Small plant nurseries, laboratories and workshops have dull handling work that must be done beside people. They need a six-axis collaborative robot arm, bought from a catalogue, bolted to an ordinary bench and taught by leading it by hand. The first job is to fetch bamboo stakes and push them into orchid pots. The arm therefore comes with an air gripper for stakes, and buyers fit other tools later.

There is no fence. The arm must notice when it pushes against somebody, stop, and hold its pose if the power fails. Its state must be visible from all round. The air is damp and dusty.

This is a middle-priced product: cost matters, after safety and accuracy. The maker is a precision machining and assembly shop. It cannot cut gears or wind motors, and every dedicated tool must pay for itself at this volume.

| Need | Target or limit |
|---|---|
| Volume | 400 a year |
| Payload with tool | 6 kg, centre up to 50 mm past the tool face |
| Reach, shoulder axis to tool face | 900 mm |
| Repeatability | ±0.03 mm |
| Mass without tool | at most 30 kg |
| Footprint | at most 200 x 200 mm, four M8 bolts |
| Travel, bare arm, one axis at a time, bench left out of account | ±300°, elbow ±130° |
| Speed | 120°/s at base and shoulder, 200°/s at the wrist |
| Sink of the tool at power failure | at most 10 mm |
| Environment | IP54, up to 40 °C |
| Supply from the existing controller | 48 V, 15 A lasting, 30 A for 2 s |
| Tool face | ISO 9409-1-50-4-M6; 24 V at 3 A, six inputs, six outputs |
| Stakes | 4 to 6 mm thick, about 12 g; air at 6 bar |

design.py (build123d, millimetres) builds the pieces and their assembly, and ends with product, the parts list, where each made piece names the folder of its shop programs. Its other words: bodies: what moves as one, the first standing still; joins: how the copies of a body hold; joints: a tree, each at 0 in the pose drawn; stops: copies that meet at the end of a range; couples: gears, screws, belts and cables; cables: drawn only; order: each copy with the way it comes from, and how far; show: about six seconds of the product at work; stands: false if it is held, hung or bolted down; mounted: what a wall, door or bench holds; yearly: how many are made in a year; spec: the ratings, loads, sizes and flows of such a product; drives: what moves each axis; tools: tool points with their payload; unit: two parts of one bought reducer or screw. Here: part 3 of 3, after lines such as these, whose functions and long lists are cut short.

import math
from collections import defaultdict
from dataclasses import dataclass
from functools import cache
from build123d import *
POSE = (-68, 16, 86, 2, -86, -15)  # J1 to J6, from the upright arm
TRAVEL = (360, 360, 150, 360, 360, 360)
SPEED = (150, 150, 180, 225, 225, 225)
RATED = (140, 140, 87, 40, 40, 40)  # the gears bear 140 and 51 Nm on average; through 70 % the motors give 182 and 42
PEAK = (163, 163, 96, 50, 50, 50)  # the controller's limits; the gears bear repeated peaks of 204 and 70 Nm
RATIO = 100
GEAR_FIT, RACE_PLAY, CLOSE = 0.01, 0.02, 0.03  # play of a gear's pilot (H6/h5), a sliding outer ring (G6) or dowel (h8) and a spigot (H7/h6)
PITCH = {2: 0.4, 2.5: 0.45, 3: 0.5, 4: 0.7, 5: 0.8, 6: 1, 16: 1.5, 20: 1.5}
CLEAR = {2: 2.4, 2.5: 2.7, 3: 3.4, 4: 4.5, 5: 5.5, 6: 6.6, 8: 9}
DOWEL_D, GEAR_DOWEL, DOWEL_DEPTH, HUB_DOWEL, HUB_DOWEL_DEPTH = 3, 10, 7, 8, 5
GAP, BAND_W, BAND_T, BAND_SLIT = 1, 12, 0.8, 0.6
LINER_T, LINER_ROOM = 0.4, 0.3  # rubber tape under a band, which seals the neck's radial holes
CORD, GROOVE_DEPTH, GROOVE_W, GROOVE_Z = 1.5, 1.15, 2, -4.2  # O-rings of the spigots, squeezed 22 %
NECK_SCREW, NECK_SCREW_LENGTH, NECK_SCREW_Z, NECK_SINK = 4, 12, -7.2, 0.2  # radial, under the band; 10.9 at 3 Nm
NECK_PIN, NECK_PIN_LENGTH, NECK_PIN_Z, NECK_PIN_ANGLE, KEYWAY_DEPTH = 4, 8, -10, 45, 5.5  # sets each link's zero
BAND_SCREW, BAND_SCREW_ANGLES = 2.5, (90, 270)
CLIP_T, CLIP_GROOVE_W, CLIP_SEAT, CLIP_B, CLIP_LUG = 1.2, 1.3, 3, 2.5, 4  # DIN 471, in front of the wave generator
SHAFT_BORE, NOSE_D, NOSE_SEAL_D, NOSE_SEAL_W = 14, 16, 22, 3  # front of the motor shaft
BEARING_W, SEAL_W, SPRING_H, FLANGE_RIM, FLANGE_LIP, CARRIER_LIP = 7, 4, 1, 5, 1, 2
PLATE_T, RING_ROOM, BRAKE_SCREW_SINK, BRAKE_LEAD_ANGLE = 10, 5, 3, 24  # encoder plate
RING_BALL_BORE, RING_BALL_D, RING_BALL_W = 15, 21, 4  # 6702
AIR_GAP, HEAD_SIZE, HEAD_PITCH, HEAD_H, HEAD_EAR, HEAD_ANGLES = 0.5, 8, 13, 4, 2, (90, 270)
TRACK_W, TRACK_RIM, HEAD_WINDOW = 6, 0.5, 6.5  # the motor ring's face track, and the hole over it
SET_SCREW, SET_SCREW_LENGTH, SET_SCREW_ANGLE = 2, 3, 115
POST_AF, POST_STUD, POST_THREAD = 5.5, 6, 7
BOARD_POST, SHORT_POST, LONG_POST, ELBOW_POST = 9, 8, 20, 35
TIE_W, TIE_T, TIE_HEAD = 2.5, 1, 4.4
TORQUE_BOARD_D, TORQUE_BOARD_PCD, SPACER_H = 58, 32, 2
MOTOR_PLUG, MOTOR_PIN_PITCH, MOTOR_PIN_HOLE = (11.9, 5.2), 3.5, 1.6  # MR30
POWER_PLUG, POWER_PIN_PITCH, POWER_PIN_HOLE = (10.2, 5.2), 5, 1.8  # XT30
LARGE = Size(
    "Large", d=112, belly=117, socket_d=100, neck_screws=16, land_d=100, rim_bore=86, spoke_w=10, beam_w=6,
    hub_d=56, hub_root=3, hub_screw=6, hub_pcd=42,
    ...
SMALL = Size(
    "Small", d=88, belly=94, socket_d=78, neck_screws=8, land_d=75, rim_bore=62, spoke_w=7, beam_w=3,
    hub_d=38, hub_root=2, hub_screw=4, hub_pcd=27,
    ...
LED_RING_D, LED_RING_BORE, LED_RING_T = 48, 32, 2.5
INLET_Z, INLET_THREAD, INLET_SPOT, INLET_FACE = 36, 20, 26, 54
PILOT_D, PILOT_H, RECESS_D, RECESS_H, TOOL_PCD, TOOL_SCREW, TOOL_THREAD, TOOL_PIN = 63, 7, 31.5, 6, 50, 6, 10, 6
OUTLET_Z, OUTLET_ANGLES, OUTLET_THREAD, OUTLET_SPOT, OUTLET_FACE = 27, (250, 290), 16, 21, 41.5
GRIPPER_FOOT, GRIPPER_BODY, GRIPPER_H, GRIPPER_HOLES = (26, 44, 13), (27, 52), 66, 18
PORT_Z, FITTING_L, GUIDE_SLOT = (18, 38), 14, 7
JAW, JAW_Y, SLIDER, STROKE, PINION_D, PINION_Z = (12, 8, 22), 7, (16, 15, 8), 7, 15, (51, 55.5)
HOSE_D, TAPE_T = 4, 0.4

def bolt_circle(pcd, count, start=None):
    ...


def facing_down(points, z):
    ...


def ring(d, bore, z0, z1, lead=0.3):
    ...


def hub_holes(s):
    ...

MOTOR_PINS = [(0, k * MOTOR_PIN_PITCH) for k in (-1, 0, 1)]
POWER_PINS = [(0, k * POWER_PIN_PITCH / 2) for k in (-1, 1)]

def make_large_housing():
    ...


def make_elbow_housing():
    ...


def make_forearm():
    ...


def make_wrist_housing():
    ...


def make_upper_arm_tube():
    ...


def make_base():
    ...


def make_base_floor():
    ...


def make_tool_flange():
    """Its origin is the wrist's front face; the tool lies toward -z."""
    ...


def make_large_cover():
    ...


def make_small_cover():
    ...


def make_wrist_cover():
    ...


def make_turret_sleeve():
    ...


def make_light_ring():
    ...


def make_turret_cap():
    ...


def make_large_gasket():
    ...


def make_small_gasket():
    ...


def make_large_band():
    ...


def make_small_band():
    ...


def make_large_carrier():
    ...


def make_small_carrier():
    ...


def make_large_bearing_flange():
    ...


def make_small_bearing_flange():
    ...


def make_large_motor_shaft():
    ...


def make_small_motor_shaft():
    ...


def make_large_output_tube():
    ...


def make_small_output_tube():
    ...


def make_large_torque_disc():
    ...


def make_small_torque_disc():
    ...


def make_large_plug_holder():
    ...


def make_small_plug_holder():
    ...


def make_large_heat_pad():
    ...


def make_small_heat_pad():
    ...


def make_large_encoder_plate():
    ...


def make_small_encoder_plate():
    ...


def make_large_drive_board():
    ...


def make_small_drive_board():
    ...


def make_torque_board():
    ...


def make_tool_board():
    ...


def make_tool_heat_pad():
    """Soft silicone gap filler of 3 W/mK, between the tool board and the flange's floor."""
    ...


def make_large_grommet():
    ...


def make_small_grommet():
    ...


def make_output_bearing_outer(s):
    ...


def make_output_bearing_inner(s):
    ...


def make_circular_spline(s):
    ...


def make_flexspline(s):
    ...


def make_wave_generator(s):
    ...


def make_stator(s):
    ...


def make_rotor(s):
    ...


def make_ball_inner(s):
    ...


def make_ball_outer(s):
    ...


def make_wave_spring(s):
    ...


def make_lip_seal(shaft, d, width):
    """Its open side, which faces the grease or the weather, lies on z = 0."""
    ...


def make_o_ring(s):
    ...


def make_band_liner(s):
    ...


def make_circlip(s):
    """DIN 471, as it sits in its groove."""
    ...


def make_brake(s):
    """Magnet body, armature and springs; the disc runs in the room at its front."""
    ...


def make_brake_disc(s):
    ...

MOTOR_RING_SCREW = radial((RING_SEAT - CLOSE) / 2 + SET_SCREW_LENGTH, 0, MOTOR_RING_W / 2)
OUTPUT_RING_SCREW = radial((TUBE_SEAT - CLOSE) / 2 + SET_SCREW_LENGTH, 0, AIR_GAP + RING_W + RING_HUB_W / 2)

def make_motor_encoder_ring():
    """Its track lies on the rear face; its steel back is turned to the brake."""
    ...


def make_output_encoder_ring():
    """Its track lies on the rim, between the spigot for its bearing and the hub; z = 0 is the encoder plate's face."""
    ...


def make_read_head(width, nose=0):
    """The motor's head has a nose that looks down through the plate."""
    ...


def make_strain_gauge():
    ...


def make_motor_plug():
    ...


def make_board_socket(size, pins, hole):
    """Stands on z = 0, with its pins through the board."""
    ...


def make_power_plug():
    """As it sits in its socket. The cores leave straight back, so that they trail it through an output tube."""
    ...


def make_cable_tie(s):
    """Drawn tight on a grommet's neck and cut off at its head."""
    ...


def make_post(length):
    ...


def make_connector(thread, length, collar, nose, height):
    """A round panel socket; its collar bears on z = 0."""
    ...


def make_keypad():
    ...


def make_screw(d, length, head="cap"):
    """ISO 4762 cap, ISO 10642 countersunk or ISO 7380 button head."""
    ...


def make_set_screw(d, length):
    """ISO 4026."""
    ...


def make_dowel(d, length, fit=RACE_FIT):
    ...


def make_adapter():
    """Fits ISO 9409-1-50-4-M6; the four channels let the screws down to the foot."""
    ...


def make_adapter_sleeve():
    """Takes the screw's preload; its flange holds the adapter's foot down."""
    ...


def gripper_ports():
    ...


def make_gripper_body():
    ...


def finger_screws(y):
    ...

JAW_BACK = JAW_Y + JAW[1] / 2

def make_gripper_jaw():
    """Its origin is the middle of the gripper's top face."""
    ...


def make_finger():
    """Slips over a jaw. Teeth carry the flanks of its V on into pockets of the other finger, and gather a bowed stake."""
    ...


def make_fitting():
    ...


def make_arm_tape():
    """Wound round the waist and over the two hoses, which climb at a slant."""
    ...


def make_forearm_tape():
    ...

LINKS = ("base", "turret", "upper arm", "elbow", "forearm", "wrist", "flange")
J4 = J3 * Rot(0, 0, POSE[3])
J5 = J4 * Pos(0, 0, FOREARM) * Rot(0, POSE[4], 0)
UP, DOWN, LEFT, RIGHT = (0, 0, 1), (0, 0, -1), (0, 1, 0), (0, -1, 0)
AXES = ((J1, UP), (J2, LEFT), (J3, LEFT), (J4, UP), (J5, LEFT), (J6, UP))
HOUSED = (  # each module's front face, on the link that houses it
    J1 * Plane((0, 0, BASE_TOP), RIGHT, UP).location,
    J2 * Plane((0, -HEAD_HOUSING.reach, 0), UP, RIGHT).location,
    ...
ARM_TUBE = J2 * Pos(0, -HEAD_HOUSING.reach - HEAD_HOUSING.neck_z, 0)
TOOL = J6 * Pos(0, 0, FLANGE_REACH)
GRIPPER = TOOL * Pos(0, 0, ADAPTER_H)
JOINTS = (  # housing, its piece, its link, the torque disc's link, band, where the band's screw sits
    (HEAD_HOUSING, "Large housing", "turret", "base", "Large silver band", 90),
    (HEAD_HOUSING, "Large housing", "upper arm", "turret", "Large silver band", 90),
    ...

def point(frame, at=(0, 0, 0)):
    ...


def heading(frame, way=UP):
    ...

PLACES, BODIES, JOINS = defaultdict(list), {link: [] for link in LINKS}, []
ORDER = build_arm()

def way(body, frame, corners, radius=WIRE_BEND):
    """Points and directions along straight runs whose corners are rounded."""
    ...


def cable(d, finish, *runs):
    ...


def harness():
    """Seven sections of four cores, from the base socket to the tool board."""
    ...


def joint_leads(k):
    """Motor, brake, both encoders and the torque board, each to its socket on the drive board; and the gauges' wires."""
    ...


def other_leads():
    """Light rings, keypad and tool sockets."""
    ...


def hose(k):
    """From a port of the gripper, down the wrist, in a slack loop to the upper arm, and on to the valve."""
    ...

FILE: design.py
def hose_ties():
    """Wraps of tape that keep the two hoses together, and the sling that hangs them from the forearm."""
    sling = [(24, -61, 151), (120, -33, 176), (176, -28, 184), (176, -8, 184), (120, 0, 176), (24, -13, 151)]
    wraps = (("flange", GRIPPER, (-2, -72, -30), (-3, -73, -46)), ("wrist", J5, (53, -32, -21), (52, -32, -33)),
             ("upper arm", ARM_TUBE, (199, 124, 252), (188, 123, 245)))
    return [cable(3, "#3d8fc4 plastic", way("forearm", J4, sling, 60)),
            *(cable(2 * HOSE_D + 2, "white plastic", way(body, frame, ends)) for body, frame, *ends in wraps)]


# ---------------------------------------------------------------- list of pieces

BLUE, SILVER, STEEL, BLACK = "#2b3a4d paint", "#c9c6c1 paint", "steel", "black plastic"


def made(piece, material, finish, **words):
    return {piece: {"folder": piece.lower().replace(" ", "_"), "material": material, "finish": finish, **words}}


def bought(name, material, finish, grams, *threads):
    return {"bought": name, "material": material, "finish": finish, "grams": grams, "threads": [t for some in threads for t in some]}


def threads(places, d, depth, male=False):
    return [{"male": male, "d": d, "pitch": PITCH[d], "from": point(place), "to": point(place, (0, 0, -depth))} for place in places]


def post(length):
    return bought(f"hex standoff M3 x {length}, male-female, stud {POST_STUD}", "steel", "zinc steel", round(0.18 * length, 1),
                  threads([Location()], 3, POST_STUD, True), threads([Pos(0, 0, length)], 3, POST_THREAD))

def module_pieces(s, gear, gear_grams, motor, motor_grams, brake, brake_grams, ball):
    size = s.name
    outer, inner, rigid, cup, cam = gear_grams
    strip = {"folder": f"{size.lower()}_band", "flexible": True}
    return {
        **made(f"{size} carrier", "aluminium 6061-T6", "aluminium"),
        **made(f"{size} bearing flange", "aluminium 6061-T6", "aluminium"),
        **made(f"{size} motor shaft", "stainless steel 420", "stainless steel"),
        **made(f"{size} output tube", "stainless steel 304", "stainless steel"),
        **made(f"{size} torque disc", "alloy steel 42CrMo4", STEEL),
        **made(f"{size} encoder plate", "aluminium 6061-T6", "aluminium"),
        **made(f"{size} plug holder", "PA12", "white plastic"),
        **made(f"{size} grommet", "rubber EPDM", "black rubber"),
        **made(f"{size} heat pad", "silicone", "grey rubber"),
        **made(f"{size} drive board", "FR4", "green plastic"),
        **made(f"{size} cover", "PC-ABS", BLUE),
        **made(f"{size} gasket", "foam", "#1c242e rubber"),
        **made(f"{size} silver band", "stainless spring steel 301", SILVER, **strip),
        **made(f"{size} dark band", "stainless spring steel 301", BLUE, **strip),
        f"{size} output bearing outer ring": bought(gear, STEEL, STEEL, outer),
        f"{size} output bearing inner ring": bought(
            gear, STEEL, STEEL, inner, threads(facing_down(hub_holes(s), s.output), s.hub_screw, 10)),
        f"{size} circular spline": bought(gear, STEEL, "blackened steel", rigid),
        f"{size} flexspline": bought(gear, STEEL, STEEL, cup),
        f"{size} wave generator": bought(gear, STEEL, STEEL, cam),
        f"{size} stator": bought(motor, STEEL, "copper", motor_grams[0]),
        f"{size} rotor": bought(motor, STEEL, "blackened steel", motor_grams[1]),
        f"{size} brake": bought(brake, STEEL, "zinc steel", brake_grams[0]),
        f"{size} brake disc": bought(brake, STEEL, "blackened steel", brake_grams[1]),
        f"{size} bearing inner ring": {"bought": ball},
        f"{size} bearing outer ring": {"bought": ball},
        f"{size} wave spring": bought(f"wave washer for a {s.ball_d} mm bore, free height 2.5", "spring steel", STEEL, 1),
        f"{size} shaft seal": bought(f"radial shaft seal {s.journal} x {s.seal_d} x {SEAL_W} NBR", "rubber NBR", "black rubber", 3),
        f"{size} gap seal": bought(f"radial shaft seal {s.land_d} x {s.gap_seal_d} x {SEAL_W} NBR, springless, PTFE-coated lip",
                                   "rubber NBR", "black rubber", round(s.land_d / 12)),
        f"{size} O-ring": {"bought": f"ORING {s.o_ring:g}x{CORD:g}", "material": "rubber NBR"},
        f"{size} band liner": bought(f"self-fusing silicone tape {BAND_W} x {LINER_T}", "silicone", "#1c242e rubber", round(s.d / 60, 1)),
        f"{size} circlip": {**bought(f"circlip DIN 471 {s.journal - 1} x {CLIP_T}", "spring steel", "blackened steel", 1.5), "flexible": True},
        f"{size} cable tie": {**bought(f"cable tie {TIE_W} x 100, heat-stabilised", "PA6", BLACK, 0.15), "flexible": True},
    }


AIR_GRIPPER = "parallel gripper: double-acting air cylinder 20, stroke 14, jaws tied by rack and pinion"
RING_BEARING = "ball bearing 6702 ZZ, 15 x 21 x 4"
PIECES = {
    **made("Base", "aluminium A356", SILVER),
    **made("Base floor", "stainless steel 304", "stainless steel"),
    **made("Large housing", "aluminium A356", BLUE),
    **made("Upper arm tube", "aluminium A356", BLUE),
    **made("Elbow housing", "aluminium A356", BLUE),
    **made("Forearm", "aluminium A356", BLUE),
    **made("Wrist housing", "aluminium A356", BLUE),
    **made("Tool flange", "aluminium 6061-T6", "aluminium"),
    **made("Turret sleeve", "PC-ABS", BLUE),
    **made("Light ring", "PC", "white plastic"),
    **made("Turret cap", "PC-ABS", BLUE),
    **made("Wrist cover", "PC-ABS", BLUE),
    **made("Torque board", "FR4", "green plastic"),
    **made("Tool board", "FR4", "green plastic"),
    **made("Tool heat pad", "silicone", "grey rubber"),
    **made("Adapter", "PETG", "#56626a plastic"),
    **made("Finger", "PETG", "#e2ded6 plastic"),
    **module_pieces(
        LARGE, "strain wave reducer unit, hollow, high-torque series, size 25, 100:1, with crossed roller bearing",
        (310, 340, 660, 60, 130),
        "frameless servo motor 85 x 26, 48 V 820 W, 2.6 Nm at 3000 rpm, 0.17 Nm/A", (620, 220),
        "spring-applied brake 71 x 16, 48 V 9 W, 2.4 Nm", (390, 45), "BEARING 6805"),
    **module_pieces(
        SMALL, "strain wave reducer unit, hollow, high-torque series, size 17, 100:1, with crossed roller bearing",
        (140, 145, 315, 25, 55),
        "frameless servo motor 60 x 13, 48 V 235 W, 0.6 Nm at 3750 rpm, 0.13 Nm/A", (210, 45),
        "spring-applied brake 56 x 14, 48 V 6 W, 0.6 Nm", (230, 30), "BEARING 6804"),
    "Nose seal": bought(f"radial shaft seal {NOSE_D} x {NOSE_SEAL_D} x {NOSE_SEAL_W} NBR", "rubber NBR", "black rubber", 1.3),
    "Encoder bearing inner ring": bought(RING_BEARING, STEEL, STEEL, 1.5),
    "Encoder bearing outer ring": bought(RING_BEARING, STEEL, STEEL, 2),
    "Adapter sleeve": bought("flanged compression limiter M6 x 8, flange 13", STEEL, "zinc steel", 3),
    "Motor encoder ring": bought("magnetic code ring 17 x 44, face track 31 to 43, absolute, 17 bit", STEEL, "blackened steel", 35,
                                 threads([MOTOR_RING_SCREW * Pos(0, 0, 1)], SET_SCREW, SET_SCREW_LENGTH + 1)),
    "Output encoder ring": bought("magnetic code ring 30 on a hub of bore 12.7, absolute, 19 bit", STEEL, "blackened steel", 19,
                                  threads([OUTPUT_RING_SCREW * Pos(0, 0, 0.6)], SET_SCREW, SET_SCREW_LENGTH + 0.6)),
    "Motor read head": bought("absolute single-turn encoder read head 3.3 V, SSI", "PBT-GF30", BLACK, 2),
    "Output read head": bought("absolute encoder read head 3.3 V, with non-volatile turn counter", "PBT-GF30", BLACK, 3),
    "Strain gauge": bought("foil strain gauge 350 ohm, grid 1.5", "PET", "orange plastic", 0.01),
    "Motor plug": bought("MR30 cable plug with sheath, 3 poles, 15 A", "PA6", "yellow plastic", 1.5),
    "Motor socket": bought("MR30 board socket, upright, 3 poles, 15 A", "brass", "yellow plastic", 1.5),
    "Power plug": bought("XT30 cable plug, straight, 2 poles, 15 A, 30 A peak, cups sleeved", "PA6", "yellow plastic", 1.2),
    "Power socket": bought("XT30 board socket, upright, 2 poles, 15 A, 30 A peak", "brass", "yellow plastic", 1),
    "Board post": post(BOARD_POST),
    "Short post": post(SHORT_POST),
    "Long post": post(LONG_POST),
    "Elbow post": post(ELBOW_POST),
    "LED ring": bought("addressable RGB LED ring module 12 V 1 W", "FR4", "white plastic", 5),
    "Keypad": bought("sealed silicone keypad module, 5 keys, serial output, self-adhesive", "silicone", "dark grey plastic", 5),
    "Base socket": bought("round panel socket M20 x 1.5, 8 poles, 63 V 30 A, with O-ring", "brass", "chrome", 55,
                          threads([Location()], INLET_THREAD, 12, True)),
    "Tool socket": bought("M12 panel socket, A-coded, 8 poles, thread M16 x 1.5, with O-ring", "brass", "chrome", 20,
                          threads([Location()], OUTLET_THREAD, 8, True)),
    "Gripper body": bought(AIR_GRIPPER, "aluminium", "#b8323c paint", 210,
                           threads(facing_down(bolt_circle(GRIPPER_HOLES, 2), 0), 5, 10), threads(gripper_ports(), 5, 6)),
    "Gripper jaw": bought(AIR_GRIPPER, STEEL, STEEL, 30, threads(finger_screws(JAW_BACK), 4, JAW[1])),
    "Gripper pinion": bought(AIR_GRIPPER, STEEL, STEEL, 5),
    "Air fitting": bought("push-in fitting M5 for 4 mm hose", "brass", "dark grey plastic", 4, threads([Location()], 5, 4, True)),
    "Arm tape": bought("cloth adhesive tape 48 mm", "fabric", "#ddd2cc plastic", 4),
    "Forearm tape": bought("cloth adhesive tape 38 mm", "fabric", "#ddd2cc plastic", 2),
    "Board spacer": bought("round spacer 2.7 x 5 x 2", "brass", "brass", 0.2),
    "Hub dowel": {"bought": "ISO2338 3x8"},  # h8; the other dowels are m6
    "Gear dowel": {"bought": "ISO2338 3x10"},
    "Tool dowel": {"bought": "ISO2338 6x12"},
    "Large gear screw": {"bought": "ISO4762 M4x20"},
    "Small gear screw": {"bought": "ISO4762 M3x16"},
    "Large hub screw": {"bought": "ISO4762 M6x12"},
    "Small hub screw": {"bought": "ISO4762 M4x12"},
    "Brake screw": {"bought": "ISO4762 M3x30"},
    "Read head screw": {"bought": "ISO4762 M2x5"},
    "Torque board screw": {"bought": "ISO4762 M2.5x8"},
    "Cover screw": bought("self-sealing socket cap screw M3 x 8, sealing ring under its head", STEEL, "blackened steel", 0.8,
                          threads([Location()], 3, 8, True)),
    "Tool board screw": {"bought": "ISO4762 M3x8"},
    "Ring set screw": {"bought": "ISO4026 M2x3"},
    "Neck pin": {"bought": "ISO2338 4x8"},
    "Neck screw": {"bought": "ISO10642 M4x12"},
    "Band screw": {"bought": "ISO7380 M2.5x4"},
    "Floor screw": {"bought": "ISO10642 M3x8"},
    "Adapter screw": {"bought": "ISO4762 M6x18", "finish": "blackened steel"},
    "Gripper screw": {"bought": "ISO4762 M5x16"},
    "Finger screw": {"bought": "ISO4762 M4x12"},
}

if __name__ == "__main__":

    def copies(piece, shape):
        return [place * shape for place in PLACES[piece]]

    assembly = Compound(children=[
        *copies("Base", make_base()),  # Base
        *copies("Base floor", make_base_floor()),  # Base floor
        *copies("Large housing", make_large_housing()),  # Large housing
        *copies("Upper arm tube", make_upper_arm_tube()),  # Upper arm tube
        *copies("Elbow housing", make_elbow_housing()),  # Elbow housing
        *copies("Forearm", make_forearm()),  # Forearm
        *copies("Wrist housing", make_wrist_housing()),  # Wrist housing
        *copies("Tool flange", make_tool_flange()),  # Tool flange
        *copies("Turret sleeve", make_turret_sleeve()),  # Turret sleeve
        *copies("Light ring", make_light_ring()),  # Light ring
        *copies("Turret cap", make_turret_cap()),  # Turret cap
        *copies("Wrist cover", make_wrist_cover()),  # Wrist cover
        *copies("Torque board", make_torque_board()),  # Torque board
        *copies("Tool board", make_tool_board()),  # Tool board
        *copies("Tool heat pad", make_tool_heat_pad()),  # Tool heat pad
        *copies("Adapter", make_adapter()),  # Adapter
        *copies("Finger", make_finger()),  # Finger
        *copies("Large carrier", make_large_carrier()),  # Large carrier
        *copies("Large bearing flange", make_large_bearing_flange()),  # Large bearing flange
        *copies("Large motor shaft", make_large_motor_shaft()),  # Large motor shaft
        *copies("Large output tube", make_large_output_tube()),  # Large output tube
        *copies("Large torque disc", make_large_torque_disc()),  # Large torque disc
        *copies("Large encoder plate", make_large_encoder_plate()),  # Large encoder plate
        *copies("Large plug holder", make_large_plug_holder()),  # Large plug holder
        *copies("Large heat pad", make_large_heat_pad()),  # Large heat pad
        *copies("Large drive board", make_large_drive_board()),  # Large drive board
        *copies("Large cover", make_large_cover()),  # Large cover
        *copies("Large gasket", make_large_gasket()),  # Large gasket
        *copies("Large silver band", make_large_band()),  # Large silver band
        *copies("Large dark band", make_large_band()),  # Large dark band
        *copies("Large output bearing outer ring", make_output_bearing_outer(LARGE)),  # Large output bearing outer ring
        *copies("Large output bearing inner ring", make_output_bearing_inner(LARGE)),  # Large output bearing inner ring
        *copies("Large circular spline", make_circular_spline(LARGE)),  # Large circular spline
        *copies("Large flexspline", make_flexspline(LARGE)),  # Large flexspline
        *copies("Large wave generator", make_wave_generator(LARGE)),  # Large wave generator
        *copies("Large stator", make_stator(LARGE)),  # Large stator
        *copies("Large rotor", make_rotor(LARGE)),  # Large rotor
        *copies("Large brake", make_brake(LARGE)),  # Large brake
        *copies("Large brake disc", make_brake_disc(LARGE)),  # Large brake disc
        *copies("Large wave spring", make_wave_spring(LARGE)),  # Large wave spring
        *copies("Large shaft seal", make_lip_seal(LARGE.journal, LARGE.seal_d, SEAL_W)),  # Large shaft seal
        *copies("Large gap seal", make_lip_seal(LARGE.land_d, LARGE.gap_seal_d, SEAL_W)),  # Large gap seal
        *copies("Large O-ring", make_o_ring(LARGE)),  # Large O-ring
        *copies("Large band liner", make_band_liner(LARGE)),  # Large band liner
        *copies("Large circlip", make_circlip(LARGE)),  # Large circlip
        *copies("Large grommet", make_large_grommet()),  # Large grommet
        *copies("Large cable tie", make_cable_tie(LARGE)),  # Large cable tie
        *copies("Large bearing inner ring", make_ball_inner(LARGE)),  # Large bearing inner ring
        *copies("Large bearing outer ring", make_ball_outer(LARGE)),  # Large bearing outer ring
        *copies("Small carrier", make_small_carrier()),  # Small carrier
        *copies("Small bearing flange", make_small_bearing_flange()),  # Small bearing flange
        *copies("Small motor shaft", make_small_motor_shaft()),  # Small motor shaft
        *copies("Small output tube", make_small_output_tube()),  # Small output tube
        *copies("Small torque disc", make_small_torque_disc()),  # Small torque disc
        *copies("Small encoder plate", make_small_encoder_plate()),  # Small encoder plate
        *copies("Small plug holder", make_small_plug_holder()),  # Small plug holder
        *copies("Small heat pad", make_small_heat_pad()),  # Small heat pad
        *copies("Small drive board", make_small_drive_board()),  # Small drive board
        *copies("Small cover", make_small_cover()),  # Small cover
        *copies("Small gasket", make_small_gasket()),  # Small gasket
        *copies("Small silver band", make_small_band()),  # Small silver band
        *copies("Small dark band", make_small_band()),  # Small dark band
        *copies("Small output bearing outer ring", make_output_bearing_outer(SMALL)),  # Small output bearing outer ring
        *copies("Small output bearing inner ring", make_output_bearing_inner(SMALL)),  # Small output bearing inner ring
        *copies("Small circular spline", make_circular_spline(SMALL)),  # Small circular spline
        *copies("Small flexspline", make_flexspline(SMALL)),  # Small flexspline
        *copies("Small wave generator", make_wave_generator(SMALL)),  # Small wave generator
        *copies("Small stator", make_stator(SMALL)),  # Small stator
        *copies("Small rotor", make_rotor(SMALL)),  # Small rotor
        *copies("Small brake", make_brake(SMALL)),  # Small brake
        *copies("Small brake disc", make_brake_disc(SMALL)),  # Small brake disc
        *copies("Small wave spring", make_wave_spring(SMALL)),  # Small wave spring
        *copies("Small shaft seal", make_lip_seal(SMALL.journal, SMALL.seal_d, SEAL_W)),  # Small shaft seal
        *copies("Small gap seal", make_lip_seal(SMALL.land_d, SMALL.gap_seal_d, SEAL_W)),  # Small gap seal
        *copies("Small O-ring", make_o_ring(SMALL)),  # Small O-ring
        *copies("Small band liner", make_band_liner(SMALL)),  # Small band liner
        *copies("Small circlip", make_circlip(SMALL)),  # Small circlip
        *copies("Small grommet", make_small_grommet()),  # Small grommet
        *copies("Small cable tie", make_cable_tie(SMALL)),  # Small cable tie
        *copies("Small bearing inner ring", make_ball_inner(SMALL)),  # Small bearing inner ring
        *copies("Small bearing outer ring", make_ball_outer(SMALL)),  # Small bearing outer ring
        *copies("Nose seal", make_lip_seal(NOSE_D, NOSE_SEAL_D, NOSE_SEAL_W)),  # Nose seal
        *copies("Encoder bearing inner ring", ring(RING_BALL_BORE + 2.8, RING_BALL_BORE, 0, RING_BALL_W, 0.2)),  # Encoder bearing inner ring
        *copies("Encoder bearing outer ring", ring(RING_BALL_D, RING_BALL_BORE + 3, 0, RING_BALL_W, 0.2)),  # Encoder bearing outer ring
        *copies("Adapter sleeve", make_adapter_sleeve()),  # Adapter sleeve
        *copies("Motor encoder ring", make_motor_encoder_ring()),  # Motor encoder ring
        *copies("Output encoder ring", make_output_encoder_ring()),  # Output encoder ring
        *copies("Motor read head", make_read_head(TRACK_W, PLATE_T - RING_ROOM)),  # Motor read head
        *copies("Output read head", make_read_head(HEAD_SIZE)),  # Output read head
        *copies("Strain gauge", make_strain_gauge()),  # Strain gauge
        *copies("Motor plug", make_motor_plug()),  # Motor plug
        *copies("Motor socket", make_board_socket(MOTOR_PLUG, MOTOR_PINS, MOTOR_PIN_HOLE)),  # Motor socket
        *copies("Power plug", make_power_plug()),  # Power plug
        *copies("Power socket", make_board_socket(POWER_PLUG, POWER_PINS, POWER_PIN_HOLE)),  # Power socket
        *copies("Board post", make_post(BOARD_POST)),  # Board post
        *copies("Short post", make_post(SHORT_POST)),  # Short post
        *copies("Long post", make_post(LONG_POST)),  # Long post
        *copies("Elbow post", make_post(ELBOW_POST)),  # Elbow post
        *copies("LED ring", ring(LED_RING_D, LED_RING_BORE, -LED_RING_T, 0)),  # LED ring
        *copies("Keypad", make_keypad()),  # Keypad
        *copies("Base socket", make_connector(INLET_THREAD, 12, INLET_SPOT - 1, 20, 20)),  # Base socket
        *copies("Tool socket", make_connector(OUTLET_THREAD, 8, OUTLET_SPOT - 1, 14, 12)),  # Tool socket
        *copies("Gripper body", make_gripper_body()),  # Gripper body
        *copies("Gripper jaw", make_gripper_jaw()),  # Gripper jaw
        *copies("Gripper pinion", ring(PINION_D, 4.05, *PINION_Z)),  # Gripper pinion
        *copies("Air fitting", make_fitting()),  # Air fitting
        *copies("Arm tape", make_arm_tape()),  # Arm tape
        *copies("Forearm tape", make_forearm_tape()),  # Forearm tape
        *copies("Board spacer", ring(5, CLEAR[2.5], 0, SPACER_H, 0)),  # Board spacer
        *copies("Hub dowel", make_dowel(DOWEL_D, HUB_DOWEL, -RACE_PLAY)),  # Hub dowel
        *copies("Gear dowel", make_dowel(DOWEL_D, GEAR_DOWEL)),  # Gear dowel
        *copies("Tool dowel", make_dowel(TOOL_PIN, 12)),  # Tool dowel
        *copies("Large gear screw", make_screw(4, 20)),  # Large gear screw
        *copies("Small gear screw", make_screw(3, 16)),  # Small gear screw
        *copies("Large hub screw", make_screw(6, 12)),  # Large hub screw
        *copies("Small hub screw", make_screw(4, 12)),  # Small hub screw
        *copies("Brake screw", make_screw(3, 30)),  # Brake screw
        *copies("Read head screw", make_screw(2, 5)),  # Read head screw
        *copies("Torque board screw", make_screw(2.5, 8)),  # Torque board screw
        *copies("Cover screw", make_screw(3, 8)),  # Cover screw
        *copies("Tool board screw", make_screw(3, 8)),  # Tool board screw
        *copies("Ring set screw", make_set_screw(SET_SCREW, SET_SCREW_LENGTH)),  # Ring set screw
        *copies("Neck pin", make_dowel(NECK_PIN, NECK_PIN_LENGTH)),  # Neck pin
        *copies("Neck screw", make_screw(NECK_SCREW, NECK_SCREW_LENGTH, "countersunk")),  # Neck screw
        *copies("Band screw", make_screw(BAND_SCREW, 4, "button")),  # Band screw
        *copies("Floor screw", make_screw(3, 8, "countersunk")),  # Floor screw
        *copies("Adapter screw", make_screw(TOOL_SCREW, 18)),  # Adapter screw
        *copies("Gripper screw", make_screw(5, 16)),  # Gripper screw
        *copies("Finger screw", make_screw(4, 12)),  # Finger screw
    ])


def unit(k, piece):
    """The copy of a module's piece in joint k."""
    return f"{JOINTS[k][0].size.name} {piece}-{k % 3 + 1}"


def reach_for(*joint_angles):
    return {f"J{k + 1}": angle - POSE[k] for k, angle in enumerate(joint_angles)}


product = {
    "name": "Six-axis collaborative robot arm, 6 kg, 900 mm, with air gripper",
    "yearly": 400,
    "pieces": PIECES,
    "bodies": BODIES,
    "joins": JOINS,
    "joints": [
        *[{"name": f"J{k + 1}", "type": "hinge", "on": LINKS[k], "moves": LINKS[k + 1], "at": point(HOUSED[k]),
           "axis": heading(*AXES[k]), "range": [-TRAVEL[k] - POSE[k], TRAVEL[k] - POSE[k]]} for k in range(6)],
        *[{"name": f"J{k + 1} rotor", "type": "hinge", "on": JOINTS[k][2], "moves": f"J{k + 1} rotor",
           "at": point(HOUSED[k], (0, 0, JOINTS[k][0].size.stator)), "axis": heading(*AXES[k])} for k in range(6)],
        *[{"name": jaw, "type": "slide", "on": "flange", "moves": jaw, "at": point(GRIPPER, (0, 0, GRIPPER_H - 6)),
           "axis": heading(GRIPPER, toward), "range": [0, STROKE]} for jaw, toward in (("right jaw", LEFT), ("left jaw", RIGHT))],
        {"name": "pinion", "type": "hinge", "on": "flange", "moves": "pinion", "at": point(GRIPPER, (0, 0, PINION_Z[0])),
         "axis": heading(GRIPPER)},
    ],
    # The flexspline turns against the rotor; at J1 and J2 it is the housing that moves, so the sign changes.
    "couples": [
        *[{"follows": f"J{k + 1} rotor", "drive": f"J{k + 1}", "ratio": RATIO if k < 2 else -RATIO,
           "between": [unit(k, "wave generator"), unit(k, "flexspline")], "unit": True} for k in range(6)],
        {"follows": "pinion", "drive": "right jaw", "ratio": math.degrees(2 / PINION_D),
         "between": ["Gripper pinion-1", "Gripper jaw-1"], "unit": True},
        {"follows": "left jaw", "drive": "pinion", "ratio": math.radians(PINION_D / 2),
         "between": ["Gripper jaw-2", "Gripper pinion-1"], "unit": True},
    ],
    "stops": [{"joint": "right jaw", "at": STROKE, "between": ["Gripper jaw-1", "Gripper body-1"]}],
    "drives": [
        *[{"joint": f"J{k + 1}", "by": [unit(k, "stator"), unit(k, "rotor")], "rated": RATED[k], "peak": PEAK[k],
           "speed": SPEED[k], "brake": True} for k in range(6)],
        {"joint": "right jaw", "by": ["Gripper body-1", "Gripper jaw-1"], "rated": 42, "peak": 50, "speed": 60},
    ],
    # Load diagram: at full reach the 6 kg have their centre within 50 of the flange; 5 kg may lie at the fingers.
    "tools": [{"on": "Tool flange-1", "at": point(TOOL), "payload_kg": 6}],
    # 48 V, 15 A lasting and 30 A for 2 s (J1 to J3 together at rated torque and full speed): from the controller, which
    #   fuses it, plans each move within these figures, and takes the braking energy on the arm's side of its contactor;
    #   through the base socket from drive board to drive board, by 2.5 mm2 cores as far as J4 and by 1.5 mm2 for the 12 A
    #   at most of J5, J6 and the tool board. Each drive board has bulk capacitors and a clamp diode. Every XT30 has 48 V on
    #   its marked plus pole. The base socket's metal shell earths the base.
    # Stop circuit: three 48 V lines through contacts of the controller's two channels, in two screened cables whose screens
    #   go to 0 V at one end of each section. The gate line, 0.1 A, alone feeds the gate drivers; the pulse line, 0.03 A, in
    #   the other cable, alone feeds the buffers of their pulses. Either takes the torque off, and each drive reads both back.
    #   The brake line, 1 A, alone feeds the coils, whose switches also open with the gate line. A stop slows the motors,
    #   opens the brake line, and opens the other two 0.1 s later, when the brakes hold.
    # 12 V, 1 A: a converter on each drive board, for the light rings and the keypad.
    # 3.3 V, 0.3 A: a second converter on each drive board, for controller, bus, encoders and torque board.
    # 24 V, 3 A: a converter on the tool board. Each tool socket has an electronic fuse of 2 A, which also switches it and
    #   reports its current, and each output a short-proof high-side switch behind that fuse.
    # Each motor, 13.7 or 5.5 A at peak torque: three half bridges with a shunt each, by the MR30 plug and three orange
    #   cores of 1.5 or 0.5 mm2.
    # Each brake: a fuse and a low-side switch, by a flat twin lead. A 30 V suppressor in the freewheel path kills the coil's
    #   current, so that the brake closes in about 20 ms.
    # Each encoder, torque board and the keypad: a socket on top of the drive board, by a four-core lead; each light ring by
    #   three wires. The motor's encoder is absolute, so the drive holds the load before its brake lifts. The output head
    #   keeps its count of turns without power, while the brake holds the joint.
    # Each strain gauge: a twisted pair that is soldered into the torque board. The controller compares the two bridges.
    # A tied grommet clamps the bundle at each end of an output tube; between them it lies slack and twists a turn each way.
    # The 12 V socket for light ring or keypad is a JST GH, so it takes none of the JST SH plugs of the 3.3 V sensors.
    # The gripper's two hoses go to the user's valve behind the bench; their slack serves the job, not two turns of each axis.
    "cables": [*harness(), *[lead for k in range(6) for lead in joint_leads(k)], *other_leads(), hose(0), hose(1), *hose_ties()],
    "order": ORDER,
    "show": [
        {"move": {**reach_for(-140, 25, 80, 0, 75, 30), "right jaw": STROKE}, "seconds": 1.6},
        {"move": {"right jaw": 0}, "seconds": 0.3},
        {"move": reach_for(-100, -10, 70, 40, -60, 120), "seconds": 1.4},
        {"move": reach_for(-25, 10, 65, 0, 105, 0), "seconds": 1.4},
        {"move": reach_for(-25, 12, 95, 0, 73, 0), "seconds": 0.7},
        {"move": {"right jaw": STROKE}, "seconds": 0.3},
        {"move": {**reach_for(*POSE), "right jaw": 0}, "seconds": 1.3},
    ],
    "stands": False,
    "mounted": ["Base-1"],
    "spec": {
        "grams": 27500,  # 27 kg and the gripper
        "volts": 48, "ip": 54, "mates": [["Tool flange-1", "PCD 50"]],
        "loads": [{"on": "Tool flange-1", "newtons": 120, "way": DOWN, "at": point(TOOL)}],  # the payload in a stop at 1 g
        "flows": [{"of": "air", "bar": 6, "in": point(GRIPPER * port, (0, 0, FITTING_L - 1)),
                   "out": point(GRIPPER * port, (0, 0, -5)), "bore": 2} for port in gripper_ports()],
    },
}
